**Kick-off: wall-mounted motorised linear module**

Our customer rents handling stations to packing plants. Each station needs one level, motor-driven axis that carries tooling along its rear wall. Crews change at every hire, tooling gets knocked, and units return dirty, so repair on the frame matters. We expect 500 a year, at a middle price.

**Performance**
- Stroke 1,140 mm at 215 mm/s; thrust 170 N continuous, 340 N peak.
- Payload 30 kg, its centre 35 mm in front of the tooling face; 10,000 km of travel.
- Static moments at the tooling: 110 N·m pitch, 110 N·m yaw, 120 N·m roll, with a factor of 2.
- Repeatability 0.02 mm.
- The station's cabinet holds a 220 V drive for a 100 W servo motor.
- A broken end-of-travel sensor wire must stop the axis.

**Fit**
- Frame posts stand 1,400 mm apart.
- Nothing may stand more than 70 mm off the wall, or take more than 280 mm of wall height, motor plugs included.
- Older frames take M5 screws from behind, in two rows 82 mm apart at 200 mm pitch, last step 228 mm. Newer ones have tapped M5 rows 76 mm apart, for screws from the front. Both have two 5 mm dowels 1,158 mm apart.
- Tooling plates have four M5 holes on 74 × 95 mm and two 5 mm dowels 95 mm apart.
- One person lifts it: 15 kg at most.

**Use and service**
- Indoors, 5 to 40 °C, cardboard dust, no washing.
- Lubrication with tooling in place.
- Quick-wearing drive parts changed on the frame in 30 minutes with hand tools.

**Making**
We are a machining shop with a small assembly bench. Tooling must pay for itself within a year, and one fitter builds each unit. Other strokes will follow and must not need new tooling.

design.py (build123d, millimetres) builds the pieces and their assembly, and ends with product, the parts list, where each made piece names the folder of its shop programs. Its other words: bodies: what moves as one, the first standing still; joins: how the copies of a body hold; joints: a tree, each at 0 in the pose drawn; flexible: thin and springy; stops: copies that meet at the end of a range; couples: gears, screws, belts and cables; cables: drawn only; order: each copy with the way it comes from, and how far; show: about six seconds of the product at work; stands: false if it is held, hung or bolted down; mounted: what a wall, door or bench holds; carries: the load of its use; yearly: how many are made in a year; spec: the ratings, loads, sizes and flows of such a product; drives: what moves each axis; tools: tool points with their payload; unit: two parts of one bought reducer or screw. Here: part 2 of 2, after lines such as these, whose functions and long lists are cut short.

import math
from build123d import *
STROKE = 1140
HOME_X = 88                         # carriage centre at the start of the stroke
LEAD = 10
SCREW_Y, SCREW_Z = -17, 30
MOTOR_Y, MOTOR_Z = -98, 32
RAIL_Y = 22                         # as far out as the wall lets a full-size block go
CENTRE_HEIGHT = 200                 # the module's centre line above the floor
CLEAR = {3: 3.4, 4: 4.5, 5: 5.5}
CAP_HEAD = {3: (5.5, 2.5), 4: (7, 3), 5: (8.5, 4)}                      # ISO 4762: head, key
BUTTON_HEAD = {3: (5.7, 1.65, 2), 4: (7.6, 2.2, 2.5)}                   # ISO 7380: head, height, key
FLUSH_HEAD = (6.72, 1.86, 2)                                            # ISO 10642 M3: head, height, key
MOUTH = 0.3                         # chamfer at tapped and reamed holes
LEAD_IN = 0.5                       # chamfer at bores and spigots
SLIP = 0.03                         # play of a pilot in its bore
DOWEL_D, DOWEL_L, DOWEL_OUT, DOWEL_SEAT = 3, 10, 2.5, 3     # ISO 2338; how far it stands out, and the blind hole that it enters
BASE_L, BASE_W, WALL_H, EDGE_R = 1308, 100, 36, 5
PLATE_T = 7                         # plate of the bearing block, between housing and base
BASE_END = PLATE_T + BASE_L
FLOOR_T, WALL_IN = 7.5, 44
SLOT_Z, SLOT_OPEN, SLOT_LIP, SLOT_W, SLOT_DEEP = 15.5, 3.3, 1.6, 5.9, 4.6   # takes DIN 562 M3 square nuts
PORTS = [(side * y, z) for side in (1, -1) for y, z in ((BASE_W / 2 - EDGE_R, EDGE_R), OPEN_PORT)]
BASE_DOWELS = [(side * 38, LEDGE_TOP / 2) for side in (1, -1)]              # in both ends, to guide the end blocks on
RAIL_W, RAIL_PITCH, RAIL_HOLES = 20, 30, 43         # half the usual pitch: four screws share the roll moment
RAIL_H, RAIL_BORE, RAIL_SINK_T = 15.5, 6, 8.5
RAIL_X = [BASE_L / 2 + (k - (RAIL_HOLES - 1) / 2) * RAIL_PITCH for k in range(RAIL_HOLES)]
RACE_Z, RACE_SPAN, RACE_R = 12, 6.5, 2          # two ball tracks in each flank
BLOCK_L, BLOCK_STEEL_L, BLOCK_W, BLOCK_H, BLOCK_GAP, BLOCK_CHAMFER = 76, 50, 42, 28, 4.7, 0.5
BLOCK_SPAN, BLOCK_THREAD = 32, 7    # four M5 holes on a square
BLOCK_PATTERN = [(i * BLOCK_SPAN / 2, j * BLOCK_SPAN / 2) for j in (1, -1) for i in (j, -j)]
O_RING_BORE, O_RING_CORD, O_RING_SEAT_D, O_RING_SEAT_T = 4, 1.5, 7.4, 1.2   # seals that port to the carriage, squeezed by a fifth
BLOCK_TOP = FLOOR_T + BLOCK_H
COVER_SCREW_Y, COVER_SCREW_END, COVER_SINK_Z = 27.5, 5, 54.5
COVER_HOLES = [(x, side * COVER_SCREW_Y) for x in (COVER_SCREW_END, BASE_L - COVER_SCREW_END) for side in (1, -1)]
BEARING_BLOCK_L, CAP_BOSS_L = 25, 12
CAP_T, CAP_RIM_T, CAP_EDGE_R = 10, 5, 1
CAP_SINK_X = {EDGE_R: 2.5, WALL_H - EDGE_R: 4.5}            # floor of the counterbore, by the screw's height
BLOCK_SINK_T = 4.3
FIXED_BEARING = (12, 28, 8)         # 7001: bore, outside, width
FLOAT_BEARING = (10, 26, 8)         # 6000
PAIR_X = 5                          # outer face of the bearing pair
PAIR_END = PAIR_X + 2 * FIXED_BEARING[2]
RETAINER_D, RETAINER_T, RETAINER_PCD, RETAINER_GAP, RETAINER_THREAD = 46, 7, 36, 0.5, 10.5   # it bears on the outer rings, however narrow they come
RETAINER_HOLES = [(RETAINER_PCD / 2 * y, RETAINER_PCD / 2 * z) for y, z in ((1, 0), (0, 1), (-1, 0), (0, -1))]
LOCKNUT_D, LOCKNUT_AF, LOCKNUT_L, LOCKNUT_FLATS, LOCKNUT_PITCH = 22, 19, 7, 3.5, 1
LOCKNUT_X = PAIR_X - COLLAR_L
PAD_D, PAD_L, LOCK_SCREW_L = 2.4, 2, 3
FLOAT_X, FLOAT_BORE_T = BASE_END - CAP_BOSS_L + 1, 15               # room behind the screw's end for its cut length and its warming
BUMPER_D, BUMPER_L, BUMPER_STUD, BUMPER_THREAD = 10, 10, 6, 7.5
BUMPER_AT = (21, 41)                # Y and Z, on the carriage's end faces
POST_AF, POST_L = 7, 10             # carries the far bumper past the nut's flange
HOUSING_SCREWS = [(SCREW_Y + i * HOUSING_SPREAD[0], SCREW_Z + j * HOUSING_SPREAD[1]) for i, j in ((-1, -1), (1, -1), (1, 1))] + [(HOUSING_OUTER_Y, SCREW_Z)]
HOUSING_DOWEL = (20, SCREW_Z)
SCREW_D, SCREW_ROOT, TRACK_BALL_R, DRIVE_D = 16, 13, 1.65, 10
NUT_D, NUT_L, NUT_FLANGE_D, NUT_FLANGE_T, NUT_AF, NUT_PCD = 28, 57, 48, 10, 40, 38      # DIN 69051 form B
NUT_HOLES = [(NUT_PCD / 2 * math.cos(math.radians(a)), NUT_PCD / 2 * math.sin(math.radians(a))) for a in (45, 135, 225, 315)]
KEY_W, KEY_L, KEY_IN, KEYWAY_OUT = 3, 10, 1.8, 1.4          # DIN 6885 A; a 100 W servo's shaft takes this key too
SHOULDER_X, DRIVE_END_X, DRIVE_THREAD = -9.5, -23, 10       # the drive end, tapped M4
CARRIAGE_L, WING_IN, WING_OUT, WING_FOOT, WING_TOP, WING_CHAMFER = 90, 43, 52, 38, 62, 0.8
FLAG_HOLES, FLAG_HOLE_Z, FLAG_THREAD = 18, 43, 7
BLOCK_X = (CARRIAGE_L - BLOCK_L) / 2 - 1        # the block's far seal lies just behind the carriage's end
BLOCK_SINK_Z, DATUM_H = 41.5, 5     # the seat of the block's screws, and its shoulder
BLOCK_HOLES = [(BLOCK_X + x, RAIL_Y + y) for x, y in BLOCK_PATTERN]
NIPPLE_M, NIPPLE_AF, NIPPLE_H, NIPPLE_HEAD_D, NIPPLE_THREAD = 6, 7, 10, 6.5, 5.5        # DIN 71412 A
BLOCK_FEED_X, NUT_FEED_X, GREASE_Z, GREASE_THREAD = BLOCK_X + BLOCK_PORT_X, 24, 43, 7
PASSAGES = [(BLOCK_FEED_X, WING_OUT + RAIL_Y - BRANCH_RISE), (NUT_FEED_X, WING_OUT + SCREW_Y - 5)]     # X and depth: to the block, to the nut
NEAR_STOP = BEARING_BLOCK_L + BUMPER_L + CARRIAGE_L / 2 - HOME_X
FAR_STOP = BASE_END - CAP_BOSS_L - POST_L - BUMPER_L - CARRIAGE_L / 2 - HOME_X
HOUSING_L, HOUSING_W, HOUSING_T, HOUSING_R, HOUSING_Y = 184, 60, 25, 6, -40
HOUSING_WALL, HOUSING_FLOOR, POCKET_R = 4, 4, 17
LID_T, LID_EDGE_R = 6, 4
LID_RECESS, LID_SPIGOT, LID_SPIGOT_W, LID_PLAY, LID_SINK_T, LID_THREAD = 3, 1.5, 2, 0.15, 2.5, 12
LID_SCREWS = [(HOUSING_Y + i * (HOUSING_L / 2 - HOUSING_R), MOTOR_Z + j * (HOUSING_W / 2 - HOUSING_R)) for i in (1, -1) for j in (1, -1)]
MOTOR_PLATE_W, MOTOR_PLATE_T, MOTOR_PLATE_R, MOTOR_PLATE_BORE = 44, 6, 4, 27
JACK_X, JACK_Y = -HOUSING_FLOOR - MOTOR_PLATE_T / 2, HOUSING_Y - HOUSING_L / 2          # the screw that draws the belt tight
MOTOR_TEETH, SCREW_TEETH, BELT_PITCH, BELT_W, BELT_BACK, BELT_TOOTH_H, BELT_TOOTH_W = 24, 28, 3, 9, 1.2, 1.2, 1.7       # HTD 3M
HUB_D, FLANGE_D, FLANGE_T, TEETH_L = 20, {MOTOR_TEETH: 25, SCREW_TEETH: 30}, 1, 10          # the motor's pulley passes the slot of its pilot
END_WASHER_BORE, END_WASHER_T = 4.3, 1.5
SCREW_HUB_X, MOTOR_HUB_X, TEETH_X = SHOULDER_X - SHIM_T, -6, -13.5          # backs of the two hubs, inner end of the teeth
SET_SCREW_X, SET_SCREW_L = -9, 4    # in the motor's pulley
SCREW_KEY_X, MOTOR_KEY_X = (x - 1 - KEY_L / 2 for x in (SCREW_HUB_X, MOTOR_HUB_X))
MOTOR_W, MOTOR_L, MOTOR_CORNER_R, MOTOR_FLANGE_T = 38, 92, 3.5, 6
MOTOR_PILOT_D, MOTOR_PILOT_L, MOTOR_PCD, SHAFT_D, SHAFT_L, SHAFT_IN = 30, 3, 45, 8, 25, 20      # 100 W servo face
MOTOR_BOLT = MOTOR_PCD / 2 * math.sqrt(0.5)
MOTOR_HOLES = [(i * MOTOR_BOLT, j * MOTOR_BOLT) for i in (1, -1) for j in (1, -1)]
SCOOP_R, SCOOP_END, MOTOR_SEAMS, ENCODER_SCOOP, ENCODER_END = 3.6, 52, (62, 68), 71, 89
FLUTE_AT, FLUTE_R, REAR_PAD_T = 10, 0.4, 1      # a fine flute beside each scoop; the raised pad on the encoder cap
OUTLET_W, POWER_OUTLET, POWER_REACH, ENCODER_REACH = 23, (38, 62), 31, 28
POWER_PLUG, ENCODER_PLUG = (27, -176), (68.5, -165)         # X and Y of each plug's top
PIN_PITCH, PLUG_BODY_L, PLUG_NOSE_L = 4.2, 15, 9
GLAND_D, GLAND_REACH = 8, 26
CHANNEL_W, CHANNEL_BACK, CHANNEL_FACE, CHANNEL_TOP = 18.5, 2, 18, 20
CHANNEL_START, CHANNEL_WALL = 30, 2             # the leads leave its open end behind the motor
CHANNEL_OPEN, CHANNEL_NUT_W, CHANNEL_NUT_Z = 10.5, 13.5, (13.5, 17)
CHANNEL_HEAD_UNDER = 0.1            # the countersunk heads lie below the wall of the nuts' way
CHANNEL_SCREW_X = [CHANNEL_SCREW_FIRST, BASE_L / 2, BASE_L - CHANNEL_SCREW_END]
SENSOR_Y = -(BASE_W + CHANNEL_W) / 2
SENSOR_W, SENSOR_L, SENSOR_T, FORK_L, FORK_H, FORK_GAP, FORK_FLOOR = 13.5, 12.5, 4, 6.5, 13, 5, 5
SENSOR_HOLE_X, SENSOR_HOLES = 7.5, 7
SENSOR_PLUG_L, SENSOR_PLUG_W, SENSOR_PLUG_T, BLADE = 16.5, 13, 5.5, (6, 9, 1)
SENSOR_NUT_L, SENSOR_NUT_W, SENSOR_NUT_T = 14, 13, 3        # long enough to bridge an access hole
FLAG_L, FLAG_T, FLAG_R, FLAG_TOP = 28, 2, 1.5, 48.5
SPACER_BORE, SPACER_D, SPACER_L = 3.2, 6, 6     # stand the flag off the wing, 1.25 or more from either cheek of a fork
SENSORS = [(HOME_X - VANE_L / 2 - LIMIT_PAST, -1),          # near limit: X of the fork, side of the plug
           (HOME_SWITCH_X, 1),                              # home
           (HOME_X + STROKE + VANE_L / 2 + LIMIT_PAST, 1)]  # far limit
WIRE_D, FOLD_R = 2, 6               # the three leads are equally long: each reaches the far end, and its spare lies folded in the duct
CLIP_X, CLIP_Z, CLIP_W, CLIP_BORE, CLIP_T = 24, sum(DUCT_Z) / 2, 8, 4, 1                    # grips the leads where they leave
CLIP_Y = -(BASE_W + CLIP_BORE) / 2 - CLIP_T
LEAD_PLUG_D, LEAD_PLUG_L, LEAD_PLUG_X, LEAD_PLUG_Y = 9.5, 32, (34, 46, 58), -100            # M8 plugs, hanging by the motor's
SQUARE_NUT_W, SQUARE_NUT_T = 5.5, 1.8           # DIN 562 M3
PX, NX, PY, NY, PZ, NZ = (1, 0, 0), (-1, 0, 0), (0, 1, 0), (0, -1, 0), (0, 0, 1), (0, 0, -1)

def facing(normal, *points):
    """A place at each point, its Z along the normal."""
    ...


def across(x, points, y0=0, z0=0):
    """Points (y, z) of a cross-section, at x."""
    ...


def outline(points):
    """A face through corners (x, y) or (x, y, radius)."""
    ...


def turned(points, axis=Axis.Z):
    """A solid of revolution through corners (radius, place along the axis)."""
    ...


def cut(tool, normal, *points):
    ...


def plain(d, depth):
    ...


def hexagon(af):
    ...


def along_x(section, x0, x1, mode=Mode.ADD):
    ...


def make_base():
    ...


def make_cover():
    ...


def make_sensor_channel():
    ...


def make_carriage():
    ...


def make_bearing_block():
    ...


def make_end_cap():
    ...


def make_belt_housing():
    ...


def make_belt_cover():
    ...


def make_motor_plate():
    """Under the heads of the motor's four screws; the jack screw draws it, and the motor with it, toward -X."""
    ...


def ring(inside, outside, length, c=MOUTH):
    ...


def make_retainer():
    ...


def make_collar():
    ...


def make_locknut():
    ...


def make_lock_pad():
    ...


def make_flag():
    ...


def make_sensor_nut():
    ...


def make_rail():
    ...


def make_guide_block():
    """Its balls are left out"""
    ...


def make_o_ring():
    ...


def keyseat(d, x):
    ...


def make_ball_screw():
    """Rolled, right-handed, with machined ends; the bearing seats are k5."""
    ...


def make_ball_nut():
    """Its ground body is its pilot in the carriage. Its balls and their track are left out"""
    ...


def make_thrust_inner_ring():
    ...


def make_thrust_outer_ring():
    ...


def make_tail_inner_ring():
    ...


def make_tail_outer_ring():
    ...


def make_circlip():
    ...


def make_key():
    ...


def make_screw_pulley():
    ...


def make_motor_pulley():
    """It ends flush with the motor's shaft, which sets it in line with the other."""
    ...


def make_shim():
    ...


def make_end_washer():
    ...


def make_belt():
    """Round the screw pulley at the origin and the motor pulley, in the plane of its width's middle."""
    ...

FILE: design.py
def make_motor():
    half, back, lug = MOTOR_W / 2, MOTOR_SEAMS[1], POWER_REACH - MOTOR_W / 2 - 4
    with BuildSketch() as square:
        RectangleRounded(MOTOR_W, MOTOR_W, MOTOR_CORNER_R)
    with BuildSketch() as scooped:
        Rectangle(MOTOR_W, MOTOR_W)
        with GridLocations(2 * (MOTOR_BOLT - SCOOP_R + half / 2), 2 * (MOTOR_BOLT - SCOOP_R + half / 2), 2, 2):
            RectangleRounded(half, half, SCOOP_R, mode=Mode.SUBTRACT)
        chamfer(scooped.vertices().filter_by(lambda v: max(abs(v.X), abs(v.Y)) > half - 0.01), 1.2)
    with BuildSketch() as seam:
        RectangleRounded(MOTOR_W + 1, MOTOR_W + 1, MOTOR_CORNER_R)
        RectangleRounded(MOTOR_W - 0.6, MOTOR_W - 0.6, MOTOR_CORNER_R - 0.3, mode=Mode.SUBTRACT)
    with BuildSketch() as flutes:
        with PolarLocations(half, 4):
            with GridLocations(0, 2 * FLUTE_AT, 1, 2):
                Circle(FLUTE_R)
    with BuildSketch() as pad:
        Circle(OUTLET_W / 2)
        Rectangle(half, OUTLET_W, align=(Align.MAX, Align.CENTER))
    with BuildPart() as motor:
        along_x(scooped.sketch, 0, ENCODER_END)
        along_x(flutes.sketch, MOTOR_FLANGE_T, SCOOP_END, Mode.SUBTRACT)
        along_x(square.sketch, 0, MOTOR_FLANGE_T)
        along_x(square.sketch, SCOOP_END, ENCODER_SCOOP)
        for x in MOTOR_SEAMS:
            along_x(seam.sketch, x - 0.2, x + 0.2, Mode.SUBTRACT)
        with Locations(*facing(PX, *across(ENCODER_SCOOP, MOTOR_HOLES))):       # screws of the encoder cap
            Cylinder(2.6, 2, align=(Align.CENTER, Align.CENTER, Align.MIN))
        with Locations(*facing(PX, *across(ENCODER_SCOOP + 2, MOTOR_HOLES))):
            Box(3, 0.7, 2, mode=Mode.SUBTRACT)
            Box(0.7, 3, 2, mode=Mode.SUBTRACT)
        add(turned([(0, ENCODER_END), (half - 1.5, ENCODER_END), (half - 1.5, ENCODER_END + 0.8), (half - 3.5, MOTOR_L - REAR_PAD_T), (0, MOTOR_L - REAR_PAD_T)], Axis.X))
        along_x(pad.sketch, ENCODER_END, MOTOR_L)
        with BuildSketch():     # outlets of the encoder cable and of the power wires
            add(outline([(back, 0), (back, -half - 2), (back + 8, -ENCODER_REACH + 1, 8), (MOTOR_L - 4, -ENCODER_REACH + 1, 2), (MOTOR_L, -ENCODER_REACH + 5), (MOTOR_L, 0)]))
            add(outline([(POWER_OUTLET[0], 0), (POWER_OUTLET[0], -POWER_REACH, 2), (POWER_OUTLET[1], -POWER_REACH, 4), (POWER_OUTLET[1] + 2, -half), (POWER_OUTLET[1] + 2, 0)]))
        extrude(amount=OUTLET_W / 2, both=True)
        with Locations(*facing(NY, *[(sum(POWER_OUTLET) / 2, -half + 1, side * OUTLET_W / 2) for side in (1, -1)])):        # lugs and screws of the power outlet
            Cylinder(3, lug, align=(Align.CENTER, Align.CENTER, Align.MIN))
            Cylinder(2, lug + 1.6, align=(Align.CENTER, Align.CENTER, Align.MIN))
        with Locations(*facing(NY, (ENCODER_PLUG[0], -half + 1, 0))):
            Cylinder(GLAND_D / 2, GLAND_REACH - half + 1, align=(Align.CENTER, Align.CENTER, Align.MIN))
        pilot = MOTOR_PILOT_D / 2
        add(turned([(0, 0), (pilot, 0), (pilot, LEAD_IN - MOTOR_PILOT_L), (pilot - LEAD_IN, -MOTOR_PILOT_L), (0, -MOTOR_PILOT_L)], Axis.X))
        cut(plain(SHAFT_D + 0.06, MOTOR_PILOT_L + SHAFT_IN + 0.05), NX, (-MOTOR_PILOT_L, 0, 0))
        cut(plain(4, MOTOR_FLANGE_T), NX, *across(0, MOTOR_HOLES))       # tapped M4
    return motor.part


def make_motor_shaft():
    r = SHAFT_D / 2 - 0.005
    with BuildPart() as shaft:
        add(turned([(0, -SHAFT_L), (r - LEAD_IN, -SHAFT_L), (r, LEAD_IN - SHAFT_L), (r, SHAFT_IN), (0, SHAFT_IN)], Axis.X))
        keyseat(SHAFT_D, MOTOR_KEY_X)
    return shaft.part


def plug(ways):
    """A square plug of ways x ways pins, hanging down from z = 0, its latch toward +X."""
    w, top = ways * PIN_PITCH + 1.4, (Align.CENTER, Align.CENTER, Align.MAX)
    with BuildPart() as part:
        with BuildSketch():
            RectangleRounded(w, w, 0.8)
        extrude(amount=-PLUG_BODY_L)
        with BuildSketch():     # rim round the wire side
            RectangleRounded(w + 1.6, w + 1.6, 0.8)
        extrude(amount=-1.2)
        with GridLocations(0, w, 1, 2):     # grip ribs
            with GridLocations(PIN_PITCH, 0, ways, 1):
                Box(1, 0.8, PLUG_BODY_L, align=top)
        with BuildSketch(Plane.XY.offset(-PLUG_BODY_L)):
            with GridLocations(PIN_PITCH, PIN_PITCH, ways, ways):
                RectangleRounded(3.6, 3.6, 0.6)
                Circle(1.1, mode=Mode.SUBTRACT)
        extrude(amount=-PLUG_NOSE_L)
        with BuildSketch(Plane.XZ):
            add(outline([(w / 2 + x, -z) for x, z in ((0, 11), (1.2, 11), (1.8, 5), (3, 5), (2.4, 12), (2.4, 21), (1.6, 22), (0.6, 20), (1.2, 20), (1.2, 13), (0, 13))]))
        extrude(amount=1.8, both=True)
    return part.part


def make_power_plug():
    return plug(2)


def make_encoder_plug():
    return plug(3)


def make_sensor():
    """Fork about the origin, on its mounting face; the contact blade points to +X."""
    low = (Align.MIN, Align.CENTER, Align.MIN)
    with BuildPart() as sensor:
        with Locations((-FORK_L / 2, 0, 0)):
            Box(FORK_L, SENSOR_W, FORK_H, align=low)
            chamfer(sensor.edges().group_by(Axis.Z)[-1], 0.5)
            Box(FORK_L / 2 + SENSOR_L, SENSOR_W, SENSOR_T, align=low)
        with Locations((-FORK_L / 2, 0, FORK_FLOOR)):
            Box(FORK_L, FORK_GAP, FORK_H, align=low, mode=Mode.SUBTRACT)
        with Locations((SENSOR_L, 0, (SENSOR_PLUG_T - BLADE[2]) / 2)):
            Box(*BLADE, align=low)
        cut(plain(3.2, SENSOR_T), PZ, *[(SENSOR_HOLE_X, side * SENSOR_HOLES / 2, SENSOR_T) for side in (1, -1)])
    return sensor.part


def make_sensor_plug():
    with BuildPart() as part:
        Box(SENSOR_PLUG_L, SENSOR_PLUG_W, SENSOR_PLUG_T, align=(Align.MIN, Align.CENTER, Align.MIN))
        chamfer(part.edges().filter_by(Axis.X), 0.5)
        with Locations((0, 0, SENSOR_PLUG_T / 2)):
            Box(BLADE[0] + 0.5, BLADE[1] - SLIP, BLADE[2] - SLIP, align=(Align.MIN, Align.CENTER, Align.CENTER), mode=Mode.SUBTRACT)
    return part.part


def make_lead_plug():
    """Moulded onto its lead at z = 0 and hanging down: boot, grip, coupling nut, three pins and a key."""
    r, nut, end = LEAD_PLUG_D / 2, 9 - LEAD_PLUG_L, -LEAD_PLUG_L
    with BuildPart() as part:
        add(turned([(0, 0), (2, 0), (3, -8), (r - 0.5, -10), (r - 0.5, nut), (r, nut), (r, end + 4), (4, end + 4), (4, end + LEAD_IN), (4 - LEAD_IN, end),
                    (2.8, end), (2.8, end + 6), (0, end + 6)]))
        with Locations((0, 0, end + 6)):
            with PolarLocations(1.7, 3, angular_range=270):
                Cylinder(0.5, 4.5, align=(Align.CENTER, Align.CENTER, Align.MAX))
            with Locations((0, -2.8, 0)):
                Box(1, 1.2, 6, align=(Align.CENTER, Align.CENTER, Align.MAX))
    return part.part


def make_lead_clip():
    """A P-clip about its screw, on the face that it lies on; its two tabs are drawn as one"""
    loop, tab = (CLIP_Z - SLOT_Z, CLIP_BORE / 2 + CLIP_T), 2 * CLIP_T
    with BuildSketch() as section:
        add(outline([(loop[0], 0), (CLIP_W / 2, 0), (CLIP_W / 2, tab), (loop[0], tab)]))
        with Locations(loop):
            Circle(CLIP_BORE / 2 + CLIP_T)
            Circle(CLIP_BORE / 2, mode=Mode.SUBTRACT)
    with BuildPart() as clip:
        along_x(section.sketch, -CLIP_W / 2, CLIP_W / 2)
        cut(plain(CLEAR[3], tab), PZ, (0, 0, tab))
    return clip.part


def make_bumper():
    r = BUMPER_D / 2
    with BuildPart() as bumper:
        add(turned([(0, -BUMPER_STUD), (1.6, -BUMPER_STUD), (2, 0.4 - BUMPER_STUD), (2, 0), (r, 0), (r, BUMPER_L, 0.8), (0, BUMPER_L)]))
    return bumper.part


def make_bumper_post():
    with BuildPart() as post:
        extrude(hexagon(POST_AF), POST_L)
        add(turned([*shank(4, BUMPER_STUD), (0, 0)]))
        cut(plain(4, BUMPER_THREAD), PZ, (0, 0, POST_L))
    return post.part


def make_flag_spacer():
    with BuildPart() as spacer:
        add(ring(SPACER_BORE, SPACER_D, SPACER_L, 0.1))
    return spacer.part


def make_grease_nipple():
    m, r, thread, height = NIPPLE_M, NIPPLE_HEAD_D / 2, NIPPLE_THREAD, NIPPLE_H
    with BuildPart() as part:
        add(turned([(0.5, -thread), (m / 2 - MOUTH, -thread), (m / 2, MOUTH - thread), (m / 2, 0), (0.75 * r, 0), (0.75 * r, 0.5 * height),
                    (r, 0.68 * height, 0.8), (0.6 * r, height), (0.5, height)]))
        extrude(hexagon(NIPPLE_AF), 0.3 * height)
        cut(plain(1, height), PZ, (0, 0, height))
    return part.part


def make_square_nut():
    with BuildPart() as nut:
        with BuildSketch():
            Rectangle(SQUARE_NUT_W, SQUARE_NUT_W)
            Circle(3 / 2, mode=Mode.SUBTRACT)
        extrude(amount=SQUARE_NUT_T)
    return nut.part


def make_dowel():
    r = DOWEL_D / 2
    with BuildPart() as pin:
        add(turned([(0, 0), (r - MOUTH, 0), (r, MOUTH), (r, DOWEL_L - MOUTH), (r - MOUTH, DOWEL_L), (0, DOWEL_L)]))
    return pin.part


def shank(m, length):
    return [(0, -length), (0.38 * m, -length), (m / 2, 0.12 * m - length), (m / 2, 0)]


def make_cap_screw(m, length):
    head, key = CAP_HEAD[m]
    with BuildPart() as screw:
        add(turned([*shank(m, length), (head / 2, 0), (head / 2, 0.9 * m), (0.45 * head, m), (0, m)]))
        extrude(Pos(0, 0, m) * hexagon(key), -0.55 * m, mode=Mode.SUBTRACT)
    return screw.part


def make_button_screw(m, length):
    head, height, key = BUTTON_HEAD[m]
    with BuildPart() as screw:
        with BuildSketch(Plane.XZ):
            with BuildLine():
                Polyline((0.2 * head, height), (0, height), *shank(m, length), (head / 2, 0), (head / 2, 0.15 * height))
                RadiusArc((head / 2, 0.15 * height), (0.2 * head, height), -0.6 * head)
            make_face()
        revolve(axis=Axis.Z)
        extrude(Pos(0, 0, height) * hexagon(key), -0.6 * height, mode=Mode.SUBTRACT)
    return screw.part


def make_flush_screw(length):
    head, height, key = FLUSH_HEAD
    with BuildPart() as screw:
        add(turned([*shank(3, length)[:-1], (3 / 2, -height), (head / 2, 0), (0, 0)]))
        extrude(hexagon(key), -0.7 * height, mode=Mode.SUBTRACT)
    return screw.part


def make_set_screw(length):
    with BuildPart() as screw:
        add(turned([*shank(3, length), (0, 0)]))
        extrude(hexagon(1.5), -0.39 * length, mode=Mode.SUBTRACT)
    return screw.part


# ================================================================ assembly
WALL = Location((0, 0, CENTRE_HEIGHT), (90, 0, 0))      # from the module's axes to the room's


def at(x=0, y=0, z=0):
    return WALL * Pos(x, y, z)


def placed(piece, normal, *points):
    return [WALL * place * piece for place in facing(normal, *points)]


def on_screw(x, normal=PX):
    return WALL * facing(normal, (x, SCREW_Y, SCREW_Z))[0]


def on_motor(x, normal=PX):
    return WALL * facing(normal, (x, MOTOR_Y, MOTOR_Z))[0]


def on_channel(x, side):
    return at(x, SENSOR_Y, CHANNEL_FACE) * Rot(0, 0, 90 - 90 * side)


def room(x, y, z):
    """A point of the module in the room."""
    return [x, -z, CENTRE_HEIGHT + y]


def way(x, y, z):
    """A direction of the module in the room."""
    return [x, -z, y]


NUT_X = HOME_X + CARRIAGE_L / 2
KEY_TOP = KEY_W - KEY_IN
BELT_X = TEETH_X - TEETH_L / 2

if __name__ == "__main__":
    dowel, key, collar, bumper, sensor, sensor_plug, sensor_nut = (
        make_dowel(), make_key(), make_collar(), make_bumper(), make_sensor(), make_sensor_plug(), make_sensor_nut())
    thrust_inner, thrust_outer, end_screw = make_thrust_inner_ring(), make_thrust_outer_ring(), make_cap_screw(4, 16)
    assembly = Compound(children=[
        at(PLATE_T) * make_base(),  # Base-1
        at(PLATE_T) * make_cover(),  # Cover-1
        *placed(make_button_screw(4, 8), PZ, *[(PLATE_T + x, y, COVER_SINK_Z) for x, y in COVER_HOLES]),  # Cover screw
        at(PLATE_T, RAIL_Y, FLOOR_T) * make_rail(),  # Rail-1
        *placed(make_cap_screw(5, 14), PZ, *[(PLATE_T + x, RAIL_Y, FLOOR_T + RAIL_H - RAIL_SINK_T) for x in RAIL_X]),  # Rail screw
        *placed(dowel, PX, *across(PLATE_T - DOWEL_OUT, BASE_DOWELS), (-DOWEL_OUT, *HOUSING_DOWEL), *across(BASE_END + DOWEL_OUT - DOWEL_L, BASE_DOWELS)),  # Dowel
        at() * make_bearing_block(),  # Bearing block-1
        at(BASE_END) * make_end_cap(),  # End cap-1
        *placed(end_screw, NX, *across(BLOCK_SINK_T, PORTS)),  # End screw
        *placed(end_screw, PX, *[(BASE_END + CAP_SINK_X[z], y, z) for y, z in PORTS]),  # End screw
        *placed(bumper, PX, (BEARING_BLOCK_L, *BUMPER_AT)),  # Bumper-1
        *placed(bumper, NX, (BASE_END - CAP_BOSS_L - POST_L, *BUMPER_AT)),  # Bumper-2
        *placed(make_bumper_post(), NX, (BASE_END - CAP_BOSS_L, *BUMPER_AT)),  # Bumper post-1
        at(HOME_X) * make_carriage(),  # Carriage-1
        at(HOME_X + BLOCK_X, RAIL_Y, FLOOR_T) * make_guide_block(),  # Guide block-1
        at(HOME_X + BLOCK_FEED_X, RAIL_Y, BLOCK_TOP - O_RING_SEAT_T / 2) * make_o_ring(),  # O-ring-1
        *placed(make_cap_screw(5, 12), PZ, *[(HOME_X + x, y, BLOCK_SINK_Z) for x, y in BLOCK_HOLES]),  # Block screw
        at(NUT_X, SCREW_Y, SCREW_Z) * make_ball_nut(),  # Ball nut-1
        *placed(make_cap_screw(5, 20), PX, *across(NUT_X + NUT_FLANGE_T, NUT_HOLES, SCREW_Y, SCREW_Z)),  # Nut screw
        *placed(make_grease_nipple(), NY, *[(HOME_X + x, -WING_OUT, GREASE_Z) for x, _ in PASSAGES]),  # Grease nipple
        *placed(make_flag_spacer(), NY, *[(HOME_X + side * FLAG_HOLES / 2, -WING_OUT, FLAG_HOLE_Z) for side in (1, -1)]),  # Flag spacer
        *placed(make_flag(), NY, (HOME_X, -WING_OUT - SPACER_L, 0)),  # Flag-1
        *placed(make_button_screw(3, 14), NY, *[(HOME_X + side * FLAG_HOLES / 2, -WING_OUT - SPACER_L - FLAG_T, FLAG_HOLE_Z) for side in (1, -1)]),  # Flag screw
        at(0, SCREW_Y, SCREW_Z) * make_ball_screw(),  # Ball screw-1
        *[on_screw(x) * collar for x in (PAIR_END, LOCKNUT_X)],  # Collar
        *[on_screw(x) * thrust_inner for x in (PAIR_X + FIXED_BEARING[2], PAIR_X)],  # Thrust inner ring
        *[on_screw(x) * thrust_outer for x in (PAIR_X + FIXED_BEARING[2], PAIR_X)],  # Thrust outer ring
        on_screw(PAIR_X, NX) * make_retainer(),  # Retainer-1
        *placed(make_cap_screw(4, 12), NX, *across(PAIR_X - RETAINER_T + BLOCK_SINK_T, RETAINER_HOLES, SCREW_Y, SCREW_Z)),  # Retainer screw
        on_screw(LOCKNUT_X, NX) * make_locknut(),  # Locknut-1
        *placed(make_lock_pad(), NZ, (LOCKNUT_X - LOCKNUT_L / 2, SCREW_Y, SCREW_Z - FIXED_BEARING[0] / 2)),  # Lock pad-1
        *placed(make_set_screw(LOCK_SCREW_L), NZ, (LOCKNUT_X - LOCKNUT_L / 2, SCREW_Y, SCREW_Z - FIXED_BEARING[0] / 2 - PAD_L - LOCK_SCREW_L)),  # Lock screw-1
        on_screw(FLOAT_X) * make_tail_inner_ring(),  # Tail inner ring-1
        on_screw(FLOAT_X) * make_tail_outer_ring(),  # Tail outer ring-1
        on_screw(FLOAT_X + FLOAT_BEARING[2]) * make_circlip(),  # Circlip-1
        at() * make_belt_housing(),  # Belt housing-1
        *placed(make_cap_screw(5, 12), NX, *across(-HOUSING_FLOOR, HOUSING_SCREWS)),  # Housing screw
        at(-HOUSING_T) * make_belt_cover(),  # Belt cover-1
        *placed(make_button_screw(4, 12), NX, *across(LID_SINK_T - HOUSING_T - LID_T, LID_SCREWS)),  # Lid screw
        at(0, MOTOR_Y, MOTOR_Z) * make_motor(),  # Motor-1
        at(0, MOTOR_Y, MOTOR_Z) * make_motor_shaft(),  # Motor shaft-1
        on_motor(-HOUSING_FLOOR, NX) * make_motor_plate(),  # Motor plate-1
        *placed(make_button_screw(4, 16), NX, *across(-HOUSING_FLOOR - MOTOR_PLATE_T, MOTOR_HOLES, MOTOR_Y, MOTOR_Z)),  # Motor screw
        *placed(make_cap_screw(3, 20), NY, (JACK_X, JACK_Y, MOTOR_Z)),  # Jack screw-1
        *placed(make_power_plug(), PY, (*POWER_PLUG, MOTOR_Z)),  # Power plug-1
        *placed(make_encoder_plug(), PY, (*ENCODER_PLUG, MOTOR_Z)),  # Encoder plug-1
        *placed(key, NZ, (SCREW_KEY_X, SCREW_Y, SCREW_Z - DRIVE_D / 2 + KEY_IN), (MOTOR_KEY_X, MOTOR_Y, MOTOR_Z - SHAFT_D / 2 + KEY_IN)),  # Key
        on_screw(SHOULDER_X, NX) * make_shim(),  # Shim-1
        on_screw(SCREW_HUB_X, NX) * Rot(0, 0, 90) * make_screw_pulley(),  # Screw pulley-1
        on_screw(TEETH_X - TEETH_L, NX) * make_end_washer(),  # End washer-1
        on_screw(TEETH_X - TEETH_L - END_WASHER_T, NX) * make_button_screw(4, 10),  # Washer screw-1
        on_motor(MOTOR_HUB_X, NX) * Rot(0, 0, 90) * make_motor_pulley(),  # Motor pulley-1
        *placed(make_set_screw(SET_SCREW_L), NZ, (SET_SCREW_X, MOTOR_Y, MOTOR_Z - SHAFT_D / 2 - KEY_TOP - SET_SCREW_L)),  # Pulley screw-1
        at(BELT_X, SCREW_Y, SCREW_Z) * make_belt(),  # Belt-1
        at(PLATE_T, SENSOR_Y) * make_sensor_channel(),  # Sensor channel-1
        *placed(make_square_nut(), PY, *[(x, SLOT_LIP - BASE_W / 2, SLOT_Z) for x in (*(PLATE_T + x for x in CHANNEL_SCREW_X), CLIP_X)]),  # Square nut
        *placed(make_flush_screw(6), NY, *[(PLATE_T + x, SENSOR_Y + CHANNEL_NUT_W / 2 + CHANNEL_HEAD_UNDER, SLOT_Z) for x in CHANNEL_SCREW_X]),  # Channel screw
        *[on_channel(x, side) * sensor for x, side in SENSORS],  # Sensor
        *[on_channel(x + side * SENSOR_L, side) * sensor_plug for x, side in SENSORS],  # Sensor plug
        *[at(x + side * SENSOR_HOLE_X, SENSOR_Y, CHANNEL_NUT_Z[1] - SENSOR_NUT_T) * sensor_nut for x, side in SENSORS],  # Sensor nut
        *placed(make_button_screw(3, 8), PZ, *[(x + side * SENSOR_HOLE_X, SENSOR_Y + j * SENSOR_HOLES / 2, CHANNEL_FACE + SENSOR_T) for x, side in SENSORS for j in (1, -1)]),  # Sensor screw
        *placed(make_lead_clip(), NY, (CLIP_X, -BASE_W / 2, SLOT_Z)),  # Lead clip-1
        *placed(make_button_screw(3, 6), NY, (CLIP_X, -BASE_W / 2 - 2 * CLIP_T, SLOT_Z)),  # Clip screw-1
        *placed(make_lead_plug(), PY, *[(x, LEAD_PLUG_Y, CLIP_Z) for x in LEAD_PLUG_X]),  # Lead plug
    ])


def copies(name, first, last=None):
    """Name-1 to Name-first, or Name-first to Name-last."""
    return [f"{name}-{k}" for k in (range(first, last + 1) if last else range(1, first + 1))]


def put(names, normal, travel):
    return {"put": [names] if isinstance(names, str) else names, "from": way(*normal), "travel": travel}


def made(folder, material, finish, **more):
    return {"folder": folder, "material": material, "finish": finish, **more}


def thread(male, d, pitch, start, end):
    return {"male": male, "d": d, "pitch": pitch, "from": list(start), "to": list(end)}


def power_wire(i, j):
    """One of the motor's four wires, from its outlet forward and down into the plug."""
    x, y, z = POWER_PLUG[0] + i * PIN_PITCH / 2, MOTOR_Y - (MOTOR_W / 2 + POWER_REACH) / 2 - i * PIN_PITCH / 2, MOTOR_Z + j * PIN_PITCH / 2
    bend = POWER_OUTLET[0] - x
    return {"d": 1.8, "finish": "black plastic", "through": [["frame", room(POWER_OUTLET[0], y, z), way(*NX)], ["frame", room(x, y - bend, z), way(*NY)], ["frame", room(x, POWER_PLUG[1], z), way(*NY)]]}


def sensor_lead(k):
    """From a sensor's plug down into the duct, round the fold of its spare length, out through the clip and down to its own plug."""
    ends = [x + side * (SENSOR_L + SENSOR_PLUG_L) for x, side in SENSORS]
    x, side, top = ends[k], SENSORS[k][1], CHANNEL_FACE + SENSOR_PLUG_T / 2
    z, fold = CLIP_Z + (0, 1.2, -1.2)[k] * WIRE_D, (x + ends[-1]) / 2       # its layer in the duct
    bend, out, turn = (top - z) / 2, PLATE_T + CHANNEL_START, math.radians(120 * k - 30)
    clip_y, clip_z, left = CLIP_Y + 0.6 * WIRE_D * math.cos(turn), CLIP_Z + 0.6 * WIRE_D * math.sin(turn), CLIP_X - CLIP_W / 2
    drop = [((x + side * bend, SENSOR_Y, top - bend), NZ), ((x, SENSOR_Y, z), (-side, 0, 0))]
    if x == ends[-1]:
        run = [*drop, ((out + 30, SENSOR_Y, z), NX)]
    else:
        run = [*(drop if side < 0 else [((x + 20, SENSOR_Y, z), PX)]), ((x + 50, SENSOR_Y - FOLD_R, z), PX), ((fold, SENSOR_Y - FOLD_R, z), PX),
               ((fold + FOLD_R, SENSOR_Y, z), PY), ((fold, SENSOR_Y + FOLD_R, z), NX), ((out + 2, SENSOR_Y + FOLD_R, z), NX)]
    swing = 8 + clip_y - CLIP_Y
    points = [((x, SENSOR_Y, top), (side, 0, 0)), *run, ((left + CLIP_W, clip_y, clip_z), NX), ((left, clip_y, clip_z), NX),
              ((left - swing, clip_y - swing, clip_z), NY), ((LEAD_PLUG_X[k], LEAD_PLUG_Y, CLIP_Z), NY)]
    return {"d": WIRE_D, "finish": "black plastic", "through": [["frame", room(*p), way(*d)] for p, d in points]}


EXTRUDED, MILLED, TURNED = "aluminium 6063-T6", "aluminium 6061-T6", "free-cutting steel 11SMnPb30"
SATIN, BLACKENED, PLATED = "#f0f1e2 anodised aluminium", "blackened steel", "zinc steel"
SERVO = "AC servo motor 100 W 220 V, 0.32 N m at 3000 rpm, 38 flange tapped M4, 17-bit encoder, IP65"
BALL_SCREW = "ball screw 16 x 10 C7 rolled, 1338 long with machined ends, preloaded flanged nut with wipers at both ends and a grease groove in its body"
THRUST_BEARING, TAIL_BEARING = "angular contact ball bearing 7001 12 x 28 x 8, sealed, matched back to back", "deep groove ball bearing 6000 10 x 26 x 8, sealed"
RATED_THRUST, PEAK_THRUST, PAYLOAD_KG = 170, 340, 30        # 0.32 and 0.64 N m through 28 : 24 and the 10 lead, at 85 %, give 200 and 400 before drag
PAYLOAD_OFFSET = 35                                         # of its centre, above the wings
PAYLOAD_N = round(PAYLOAD_KG * 9.81)
PITCH_MOMENT, YAW_MOMENT, ROLL_MOMENT = 110e3, 110e3, 120e3     # static, N mm
TOP_SPEED = 215

product = {
    "name": "Ball-screw linear module, 1140 stroke, 100 W folded motor",
    "yearly": 500,
    "pieces": {
        "Base": made("base", EXTRUDED, SATIN),
        "Cover": made("cover", EXTRUDED, "#ccd7d4 anodised aluminium"),
        "Sensor channel": made("sensor_channel", EXTRUDED, SATIN),
        "Carriage": made("carriage", MILLED, "#dfe3e0 anodised aluminium"),
        "Bearing block": made("bearing_block", MILLED, SATIN),
        "End cap": made("end_cap", MILLED, SATIN),
        "Belt housing": made("belt_housing", MILLED, "#d8dbcd anodised aluminium"),
        "Belt cover": made("belt_cover", MILLED, "#d8dbcd anodised aluminium"),
        "Motor plate": made("motor_plate", "mild steel S235", PLATED),
        "Retainer": made("retainer", TURNED, BLACKENED),
        "Collar": made("collar", TURNED, BLACKENED),
        "Locknut": made("locknut", TURNED, BLACKENED),
        "Lock pad": made("lock_pad", "brass C360", "brass"),
        "Flag": made("flag", "mild steel S235", "zinc steel"),
        "Sensor nut": made("sensor_nut", "mild steel S235", "zinc steel"),
        "Rail": {"bought": "linear guide rail size 20, 20 x 15.5, holes at 30 to order, 1306 long", "material": "steel", "finish": "#d9dcc4 steel", "grams": 2700},
        "Guide block": {"bought": "linear guide ball block size 20, four rows, 42 x 76, 28 high, C 20 kN, C0 32 kN, roll 330 N m, with end seals and top grease port",
                        "material": "steel", "finish": "steel", "grams": 260,
                        "threads": [thread(False, 5, 0.8, (x, y, BLOCK_H), (x, y, BLOCK_H - BLOCK_THREAD)) for x, y in BLOCK_PATTERN]},
        "O-ring": {"bought": "ORING 4x1.5", "material": "rubber NBR"},
        "Ball screw": {"bought": BALL_SCREW, "material": "steel", "finish": "steel", "grams": 1950,
                       "threads": [thread(True, FIXED_BEARING[0], LOCKNUT_PITCH, (SHOULDER_X, 0, 0), (LOCKNUT_X + 2, 0, 0)),
                                   thread(False, 4, 0.7, (DRIVE_END_X, 0, 0), (DRIVE_END_X + DRIVE_THREAD, 0, 0))]},
        "Ball nut": {"bought": BALL_SCREW, "material": "steel", "finish": "steel", "grams": 250},
        "Thrust inner ring": {"bought": THRUST_BEARING, "material": "steel", "finish": "steel", "grams": 10},
        "Thrust outer ring": {"bought": THRUST_BEARING, "material": "steel", "finish": "steel", "grams": 11},
        "Tail inner ring": {"bought": TAIL_BEARING, "material": "steel", "finish": "steel", "grams": 9},
        "Tail outer ring": {"bought": TAIL_BEARING, "material": "steel", "finish": "steel", "grams": 10},
        "Circlip": {"bought": "circlip DIN 471 10 x 1", "material": "spring steel", "finish": BLACKENED, "flexible": True},

        "Motor": {"bought": SERVO, "finish": "#b4b3a2 paint", "grams": 480,
                  "threads": [thread(False, 4, 0.7, (0, y, z), (MOTOR_FLANGE_T, y, z)) for y, z in MOTOR_HOLES]},
        "Motor shaft": {"bought": SERVO, "material": "steel", "finish": "steel", "grams": 17},
        "Power plug": {"bought": "plug 4-way 4.2 pitch with latch, 600 V 9 A, on the motor's power wires", "material": "PA6", "finish": "#b4b3a2 plastic", "grams": 3},
        "Encoder plug": {"bought": "plug 9-way 4.2 pitch with latch, on the motor's encoder cable", "material": "PA6", "finish": "#b4b3a2 plastic", "grams": 5},
        "Belt": {"bought": "toothed belt HTD 240-3M-9, glass cord", "material": "rubber", "finish": "black rubber", "grams": 6},
        "Screw pulley": {"bought": "timing pulley HTD 3M, 28 teeth, for 9 belt, one flange, bore 10 H7 with keyway", "material": MILLED, "finish": "anodised aluminium", "grams": 14},
        "Motor pulley": {"bought": "timing pulley HTD 3M, 24 teeth, for 9 belt, one flange, bore 8 H7 with keyway, hub tapped M3", "material": MILLED, "finish": "anodised aluminium", "grams": 15,
                         "threads": [thread(False, 3, 0.5, *[(r, 0, MOTOR_HUB_X - SET_SCREW_X) for r in (HUB_D / 2, SHAFT_D / 2 + KEYWAY_OUT)])]},
        "Shim": {"bought": "shim ring DIN 988 10 x 16 x 1", "material": "steel", "finish": "steel"},
        "End washer": {"bought": "large washer 4.3 x 30 x 1.5, edges rounded", "material": "steel", "finish": PLATED},
        "Key": {"bought": "parallel key DIN 6885 A 3 x 3 x 10", "material": "steel", "finish": "steel"},
        "Bumper": {"bought": "polyurethane bumper 10 x 10, 90 Shore A, with M4 steel stud", "finish": "#c9822b plastic", "grams": 2,
                   "threads": [thread(True, 4, 0.7, (0, 0, 0), (0, 0, -BUMPER_STUD))]},
        "Bumper post": {"bought": "hexagon spacer M4 x 10, male and female", "material": "steel", "finish": PLATED,
                        "threads": [thread(True, 4, 0.7, (0, 0, 0), (0, 0, -BUMPER_STUD)), thread(False, 4, 0.7, (0, 0, POST_L), (0, 0, POST_L - BUMPER_THREAD))]},
        "Flag spacer": {"bought": "round spacer 3.2 x 6 x 6", "material": "steel", "finish": PLATED},
        "Grease nipple": {"bought": "grease nipple DIN 71412 A M6", "material": "brass", "finish": "brass", "threads": [thread(True, NIPPLE_M, 1, (0, 0, 0), (0, 0, -NIPPLE_THREAD))]},
        "Sensor": {"bought": "slot photo sensor, 5 mm slot, NPN 100 mA, 5 to 24 V 20 mA, red indicator", "finish": "#55554d plastic", "grams": 3},
        "Sensor plug": {"bought": "plug for slot photo sensor, on a 3-core lead 1.4 m long", "finish": "#dd14cc plastic", "grams": 2},
        "Lead plug": {"bought": "plug M8 3-pin A-coded, 30 V 3 A, moulded on the sensor's lead", "finish": "black plastic", "grams": 5},
        "Lead clip": {"bought": "cable P-clip 4 x 8 for an M3 screw", "material": "PA6", "finish": "black plastic"},
        "Square nut": {"bought": "square nut DIN 562 M3", "material": "steel", "finish": "zinc steel", "threads": [thread(False, 3, 0.5, (0, 0, 0), (0, 0, SQUARE_NUT_T))]},
        "Dowel": {"bought": "ISO2338 3x10"},
        "Cover screw": {"bought": "ISO7380 M4x8", "finish": PLATED},
        "Rail screw": {"bought": "ISO4762 M5x14", "finish": PLATED},
        "End screw": {"bought": "ISO4762 M4x16", "finish": PLATED},
        "Block screw": {"bought": "ISO4762 M5x12", "finish": BLACKENED},        # class 12.9: their friction and the shoulder carry the yaw moment
        "Nut screw": {"bought": "ISO4762 M5x20", "finish": PLATED},
        "Flag screw": {"bought": "ISO7380 M3x14", "finish": PLATED},
        "Retainer screw": {"bought": "ISO4762 M4x12", "finish": PLATED},
        "Lock screw": {"bought": "ISO4026 M3x3"},
        "Housing screw": {"bought": "ISO4762 M5x12", "finish": PLATED},
        "Lid screw": {"bought": "ISO7380 M4x12", "finish": PLATED},
        "Motor screw": {"bought": "ISO7380 M4x16", "finish": PLATED},
        "Jack screw": {"bought": "ISO4762 M3x20", "finish": PLATED},
        "Washer screw": {"bought": "ISO7380 M4x10", "finish": PLATED},
        "Pulley screw": {"bought": "ISO4026 M3x4"},
        "Channel screw": {"bought": "ISO10642 M3x6", "finish": PLATED},
        "Clip screw": {"bought": "ISO7380 M3x6", "finish": PLATED},
        "Sensor screw": {"bought": "ISO7380 M3x8", "finish": PLATED},
    },
    "bodies": {
        "frame": ["Base-1"],
        "carriage": ["Carriage-1", "Guide block-1", "O-ring-1", "Ball nut-1", "Flag-1", *copies("Grease nipple", 2), *copies("Block screw", 4),
                     *copies("Nut screw", 4), *copies("Flag spacer", 2), *copies("Flag screw", 2)],
        "screw": ["Ball screw-1", *copies("Collar", 2), *copies("Thrust inner ring", 2), "Locknut-1", "Lock pad-1", "Lock screw-1", "Tail inner ring-1", "Circlip-1",
                  "Key-1", "Shim-1", "Screw pulley-1", "End washer-1", "Washer screw-1"],
        "rotor": ["Motor shaft-1", "Key-2", "Motor pulley-1", "Pulley screw-1"],
    },
    "joins": [
        *[[pin, "Base-1", "press"] for pin in (*copies("Dowel", 2), *copies("Dowel", 4, 5))], ["Dowel-3", "Bearing block-1", "press"],
        *[[seat, "Ball screw-1", "press"] for seat in (*copies("Thrust inner ring", 2), "Tail inner ring-1")],
        ["Circlip-1", "Ball screw-1", "snap"],
        *[[f"Sensor plug-{k}", f"Sensor-{k}", "press"] for k in (1, 2, 3)],     # its spring contacts grip the blade, and it pulls off by hand
    ],
    "joints": [
        {"name": "stroke", "type": "slide", "on": "frame", "moves": "carriage", "at": room(HOME_X, RAIL_Y, FLOOR_T + RACE_Z), "axis": way(*PX), "range": [NEAR_STOP, FAR_STOP]},
        {"name": "screw", "type": "hinge", "on": "frame", "moves": "screw", "at": room(PAIR_X + FIXED_BEARING[2], SCREW_Y, SCREW_Z), "axis": way(*PX)},
        {"name": "rotor", "type": "hinge", "on": "frame", "moves": "rotor", "at": room(0, MOTOR_Y, MOTOR_Z), "axis": way(*PX)},
    ],
    "stops": [{"joint": "stroke", "at": NEAR_STOP, "between": ["Carriage-1", "Bumper-1"]}, {"joint": "stroke", "at": FAR_STOP, "between": ["Carriage-1", "Bumper-2"]}],
    "couples": [        # the motor leads and the carriage follows; they are written back from the stroke
        {"follows": "screw", "drive": "stroke", "ratio": -360 / LEAD, "between": ["Ball screw-1", "Ball nut-1"], "unit": True},
        {"follows": "rotor", "drive": "screw", "ratio": SCREW_TEETH / MOTOR_TEETH, "between": ["Motor pulley-1", "Screw pulley-1"], "belt": "Belt-1"},
    ],
    "drives": [{"joint": "stroke", "by": ["Motor-1", "Motor shaft-1"], "rated": RATED_THRUST, "peak": PEAK_THRUST, "speed": TOP_SPEED, "brake": False}],
    "tools": [{"on": "Carriage-1", "at": room(HOME_X, 0, WING_TOP), "payload_kg": PAYLOAD_KG}],
    # The servo drive and the 24 V supply stand in the machine's cabinet; the cables end at the module's five plugs.
    # Motor rail: 220 V three-phase from the drive, 0.6 A rated and 1.2 A peak; U, V, W and earth, 0.5 mm2 each, through the power plug.
    # The earth wire bonds the motor's case; the drive has the mains breaker and trips on overload. The 24 V supply is limited to 1 A.
    # Encoder rail: 5 V 0.15 A from the drive, with its data pair and screen, through the encoder plug.
    # Sensor rail: 24 V 0.06 A from the cabinet; each sensor has its own 3-core lead (24 V, 0 V and output) and M8 plug, without a splice.
    # The machine's stop button cuts the drive's torque. The axis is level and has no brake.
    "cables": [
        *[power_wire(i, j) for i in (1, -1) for j in (1, -1)],
        {"d": 5, "finish": "black plastic", "through": [["frame", room(ENCODER_PLUG[0], MOTOR_Y - GLAND_REACH, MOTOR_Z), way(*NY)], ["frame", room(*ENCODER_PLUG, MOTOR_Z), way(*NY)]]},
        *[sensor_lead(k) for k in range(len(SENSORS))],
    ],
    # The screws of the carriage, the end blocks, the retainer, the shafts and the motor, and both bumpers, go in with medium threadlocker.
    "order": [
        {"put": ["Base-1"]},
        put(copies("Dowel", 4, 5), PX, 15),
        put("Rail-1", PZ, 40), put(copies("Rail screw", RAIL_HOLES), PZ, 45),
        put("Square nut-1", NX, 165), put("Square nut-4", NX, 30), put("Square nut-2", PX, 670), put("Square nut-3", PX, 35),
        put("Guide block-1", NX, 135), put("O-ring-1", PZ, 10),
        {"group": "fixed end", "steps": [{"put": ["Bearing block-1"]}, put("Bumper-1", PX, 15), put("Dowel-3", NX, 15)]},
        {"group": "spindle", "steps": [         # on the bench, the screw in V-blocks
            {"put": ["Ball screw-1", "Ball nut-1"]}, put("Carriage-1", NX, 165),
            put(copies("Nut screw", 4), PX, 1200),          # tightened for good, with the nut wound to the screw's far end
            put(copies("Grease nipple", 2), NY, 15),
            put("Collar-1", NX, 60), put("@fixed end", NX, 70),
            put(["Thrust inner ring-1", "Thrust outer ring-1"], NX, 55), put(["Thrust inner ring-2", "Thrust outer ring-2"], NX, 45),
            put("Retainer-1", NX, 40), put(copies("Retainer screw", 4), NX, 45),
            put("Collar-2", NX, 40), put("Locknut-1", NX, 30), put("Lock pad-1", NZ, 30), put("Lock screw-1", NZ, 30), put("Shim-1", NX, 20), put("Key-1", NZ, 30),
            put(["Tail inner ring-1", "Tail outer ring-1"], PX, 20), put("Circlip-1", PX, 10)]},
        {"put": ["@spindle"], "path": [way(-0.5, 0, 0), way(0, 0, 70)]},
        put(copies("Dowel", 2), NX, 45), put(copies("End screw", 4), NX, 55), put(copies("Block screw", 4), PZ, 45),        # the end screws only snug
        {"group": "tail end", "steps": [{"put": ["End cap-1"]}, put("Bumper post-1", NX, 15), put("Bumper-2", NX, 15)]},
        put("@tail end", PX, 35), put(copies("End screw", 5, 8), PX, 25),
        # The carriage is wound to each stop in turn, so that the nut centres the end block there, and that block's screws are tightened to 2 N m.
        # The screw must then turn evenly over the whole stroke.
        {"group": "sensors", "steps": [
            {"put": ["Sensor channel-1"]}, put("Sensor nut-2", NX, 90), put("Sensor nut-1", NX, 50), put("Sensor nut-3", PX, 85),
            put(copies("Sensor", 3), PZ, 15), put(copies("Sensor screw", 6), PZ, 20),
            {"put": ["Sensor plug-1"], "path": [way(-8, 0, 0), way(0, 0, 20)]}, {"put": copies("Sensor plug", 2, 3), "path": [way(8, 0, 0), way(0, 0, 20)]}]},
        put("@sensors", NY, 30), put(copies("Channel screw", 3), NY, 35),
        put(copies("Lead plug", 3), NY, 10), put("Lead clip-1", NY, 25), put("Clip screw-1", NY, 30),        # the leads are laid in from the front with both plugs on them
        put(copies("Flag spacer", 2), PZ, 25), put("Flag-1", PZ, 45), put(copies("Flag screw", 2), NY, 90),
        put("Belt housing-1", NX, 35), put(copies("Housing screw", 4), NX, 40), put("Screw pulley-1", NX, 25),
        {"group": "servo", "steps": [{"put": ["Motor-1", "Motor shaft-1"]}, put("Key-2", NZ, 25), put(["Power plug-1", "Encoder plug-1"], NY, 10),        # it comes with key and plugs fitted
                                     put("Motor pulley-1", NX, 25), put("Pulley screw-1", NZ, 30)]},
        {"put": ["@servo"], "path": [way(30, 0, 0), way(0, 0, 60)]},
        put("Motor plate-1", NX, 30), put(copies("Motor screw", 4), NX, 35),        # snug, with the motor slid toward the screw
        put("Belt-1", NX, 20), put("End washer-1", NX, 10), put("Washer screw-1", NX, 20),
        put("Jack screw-1", NY, 25),            # drawn up to 30 N a strand; then the motor's screws are tightened from the open side, past the belt
        put("Belt cover-1", NX, 15), put(copies("Lid screw", 4), NX, 20),
        put("Cover-1", PZ, 20), put(copies("Cover screw", 4), PZ, 20),
    ],
    "show": [{"move": {"stroke": STROKE}, "seconds": 5.4, "steady": True}, {"move": {"stroke": STROKE - 180}, "seconds": 1.3}],
    "carries": [{"on": ["Carriage-1"], "newtons": PAYLOAD_N}],
    "stands": False,
    "mounted": ["Base-1"],
    "spec": {
        "size": [HOUSING_T + LID_T + BASE_END + CAP_T, WING_TOP, None],
        "grams": 13500,
        "volts": 220, "watts": 100,
        "loads": [{"on": "Carriage-1", "newtons": PEAK_THRUST, "way": way(*PX), "at": room(HOME_X, 0, WING_TOP)},
                  {"on": "Carriage-1", "newtons": PAYLOAD_N, "way": way(*NY), "at": room(HOME_X, 0, WING_TOP + PAYLOAD_OFFSET)},
                  {"on": "Carriage-1", "newtons": PAYLOAD_N, "way": way(*NZ), "at": room(HOME_X + round(PITCH_MOMENT / PAYLOAD_N), RAIL_Y, WING_TOP)},
                  {"on": "Carriage-1", "newtons": PAYLOAD_N, "way": way(*NY), "at": room(HOME_X + round(YAW_MOMENT / PAYLOAD_N), RAIL_Y, WING_TOP)},
                  {"on": "Carriage-1", "newtons": PAYLOAD_N, "way": way(*NZ), "at": room(HOME_X, RAIL_Y - round(ROLL_MOMENT / PAYLOAD_N), WING_TOP)}],
    },
}
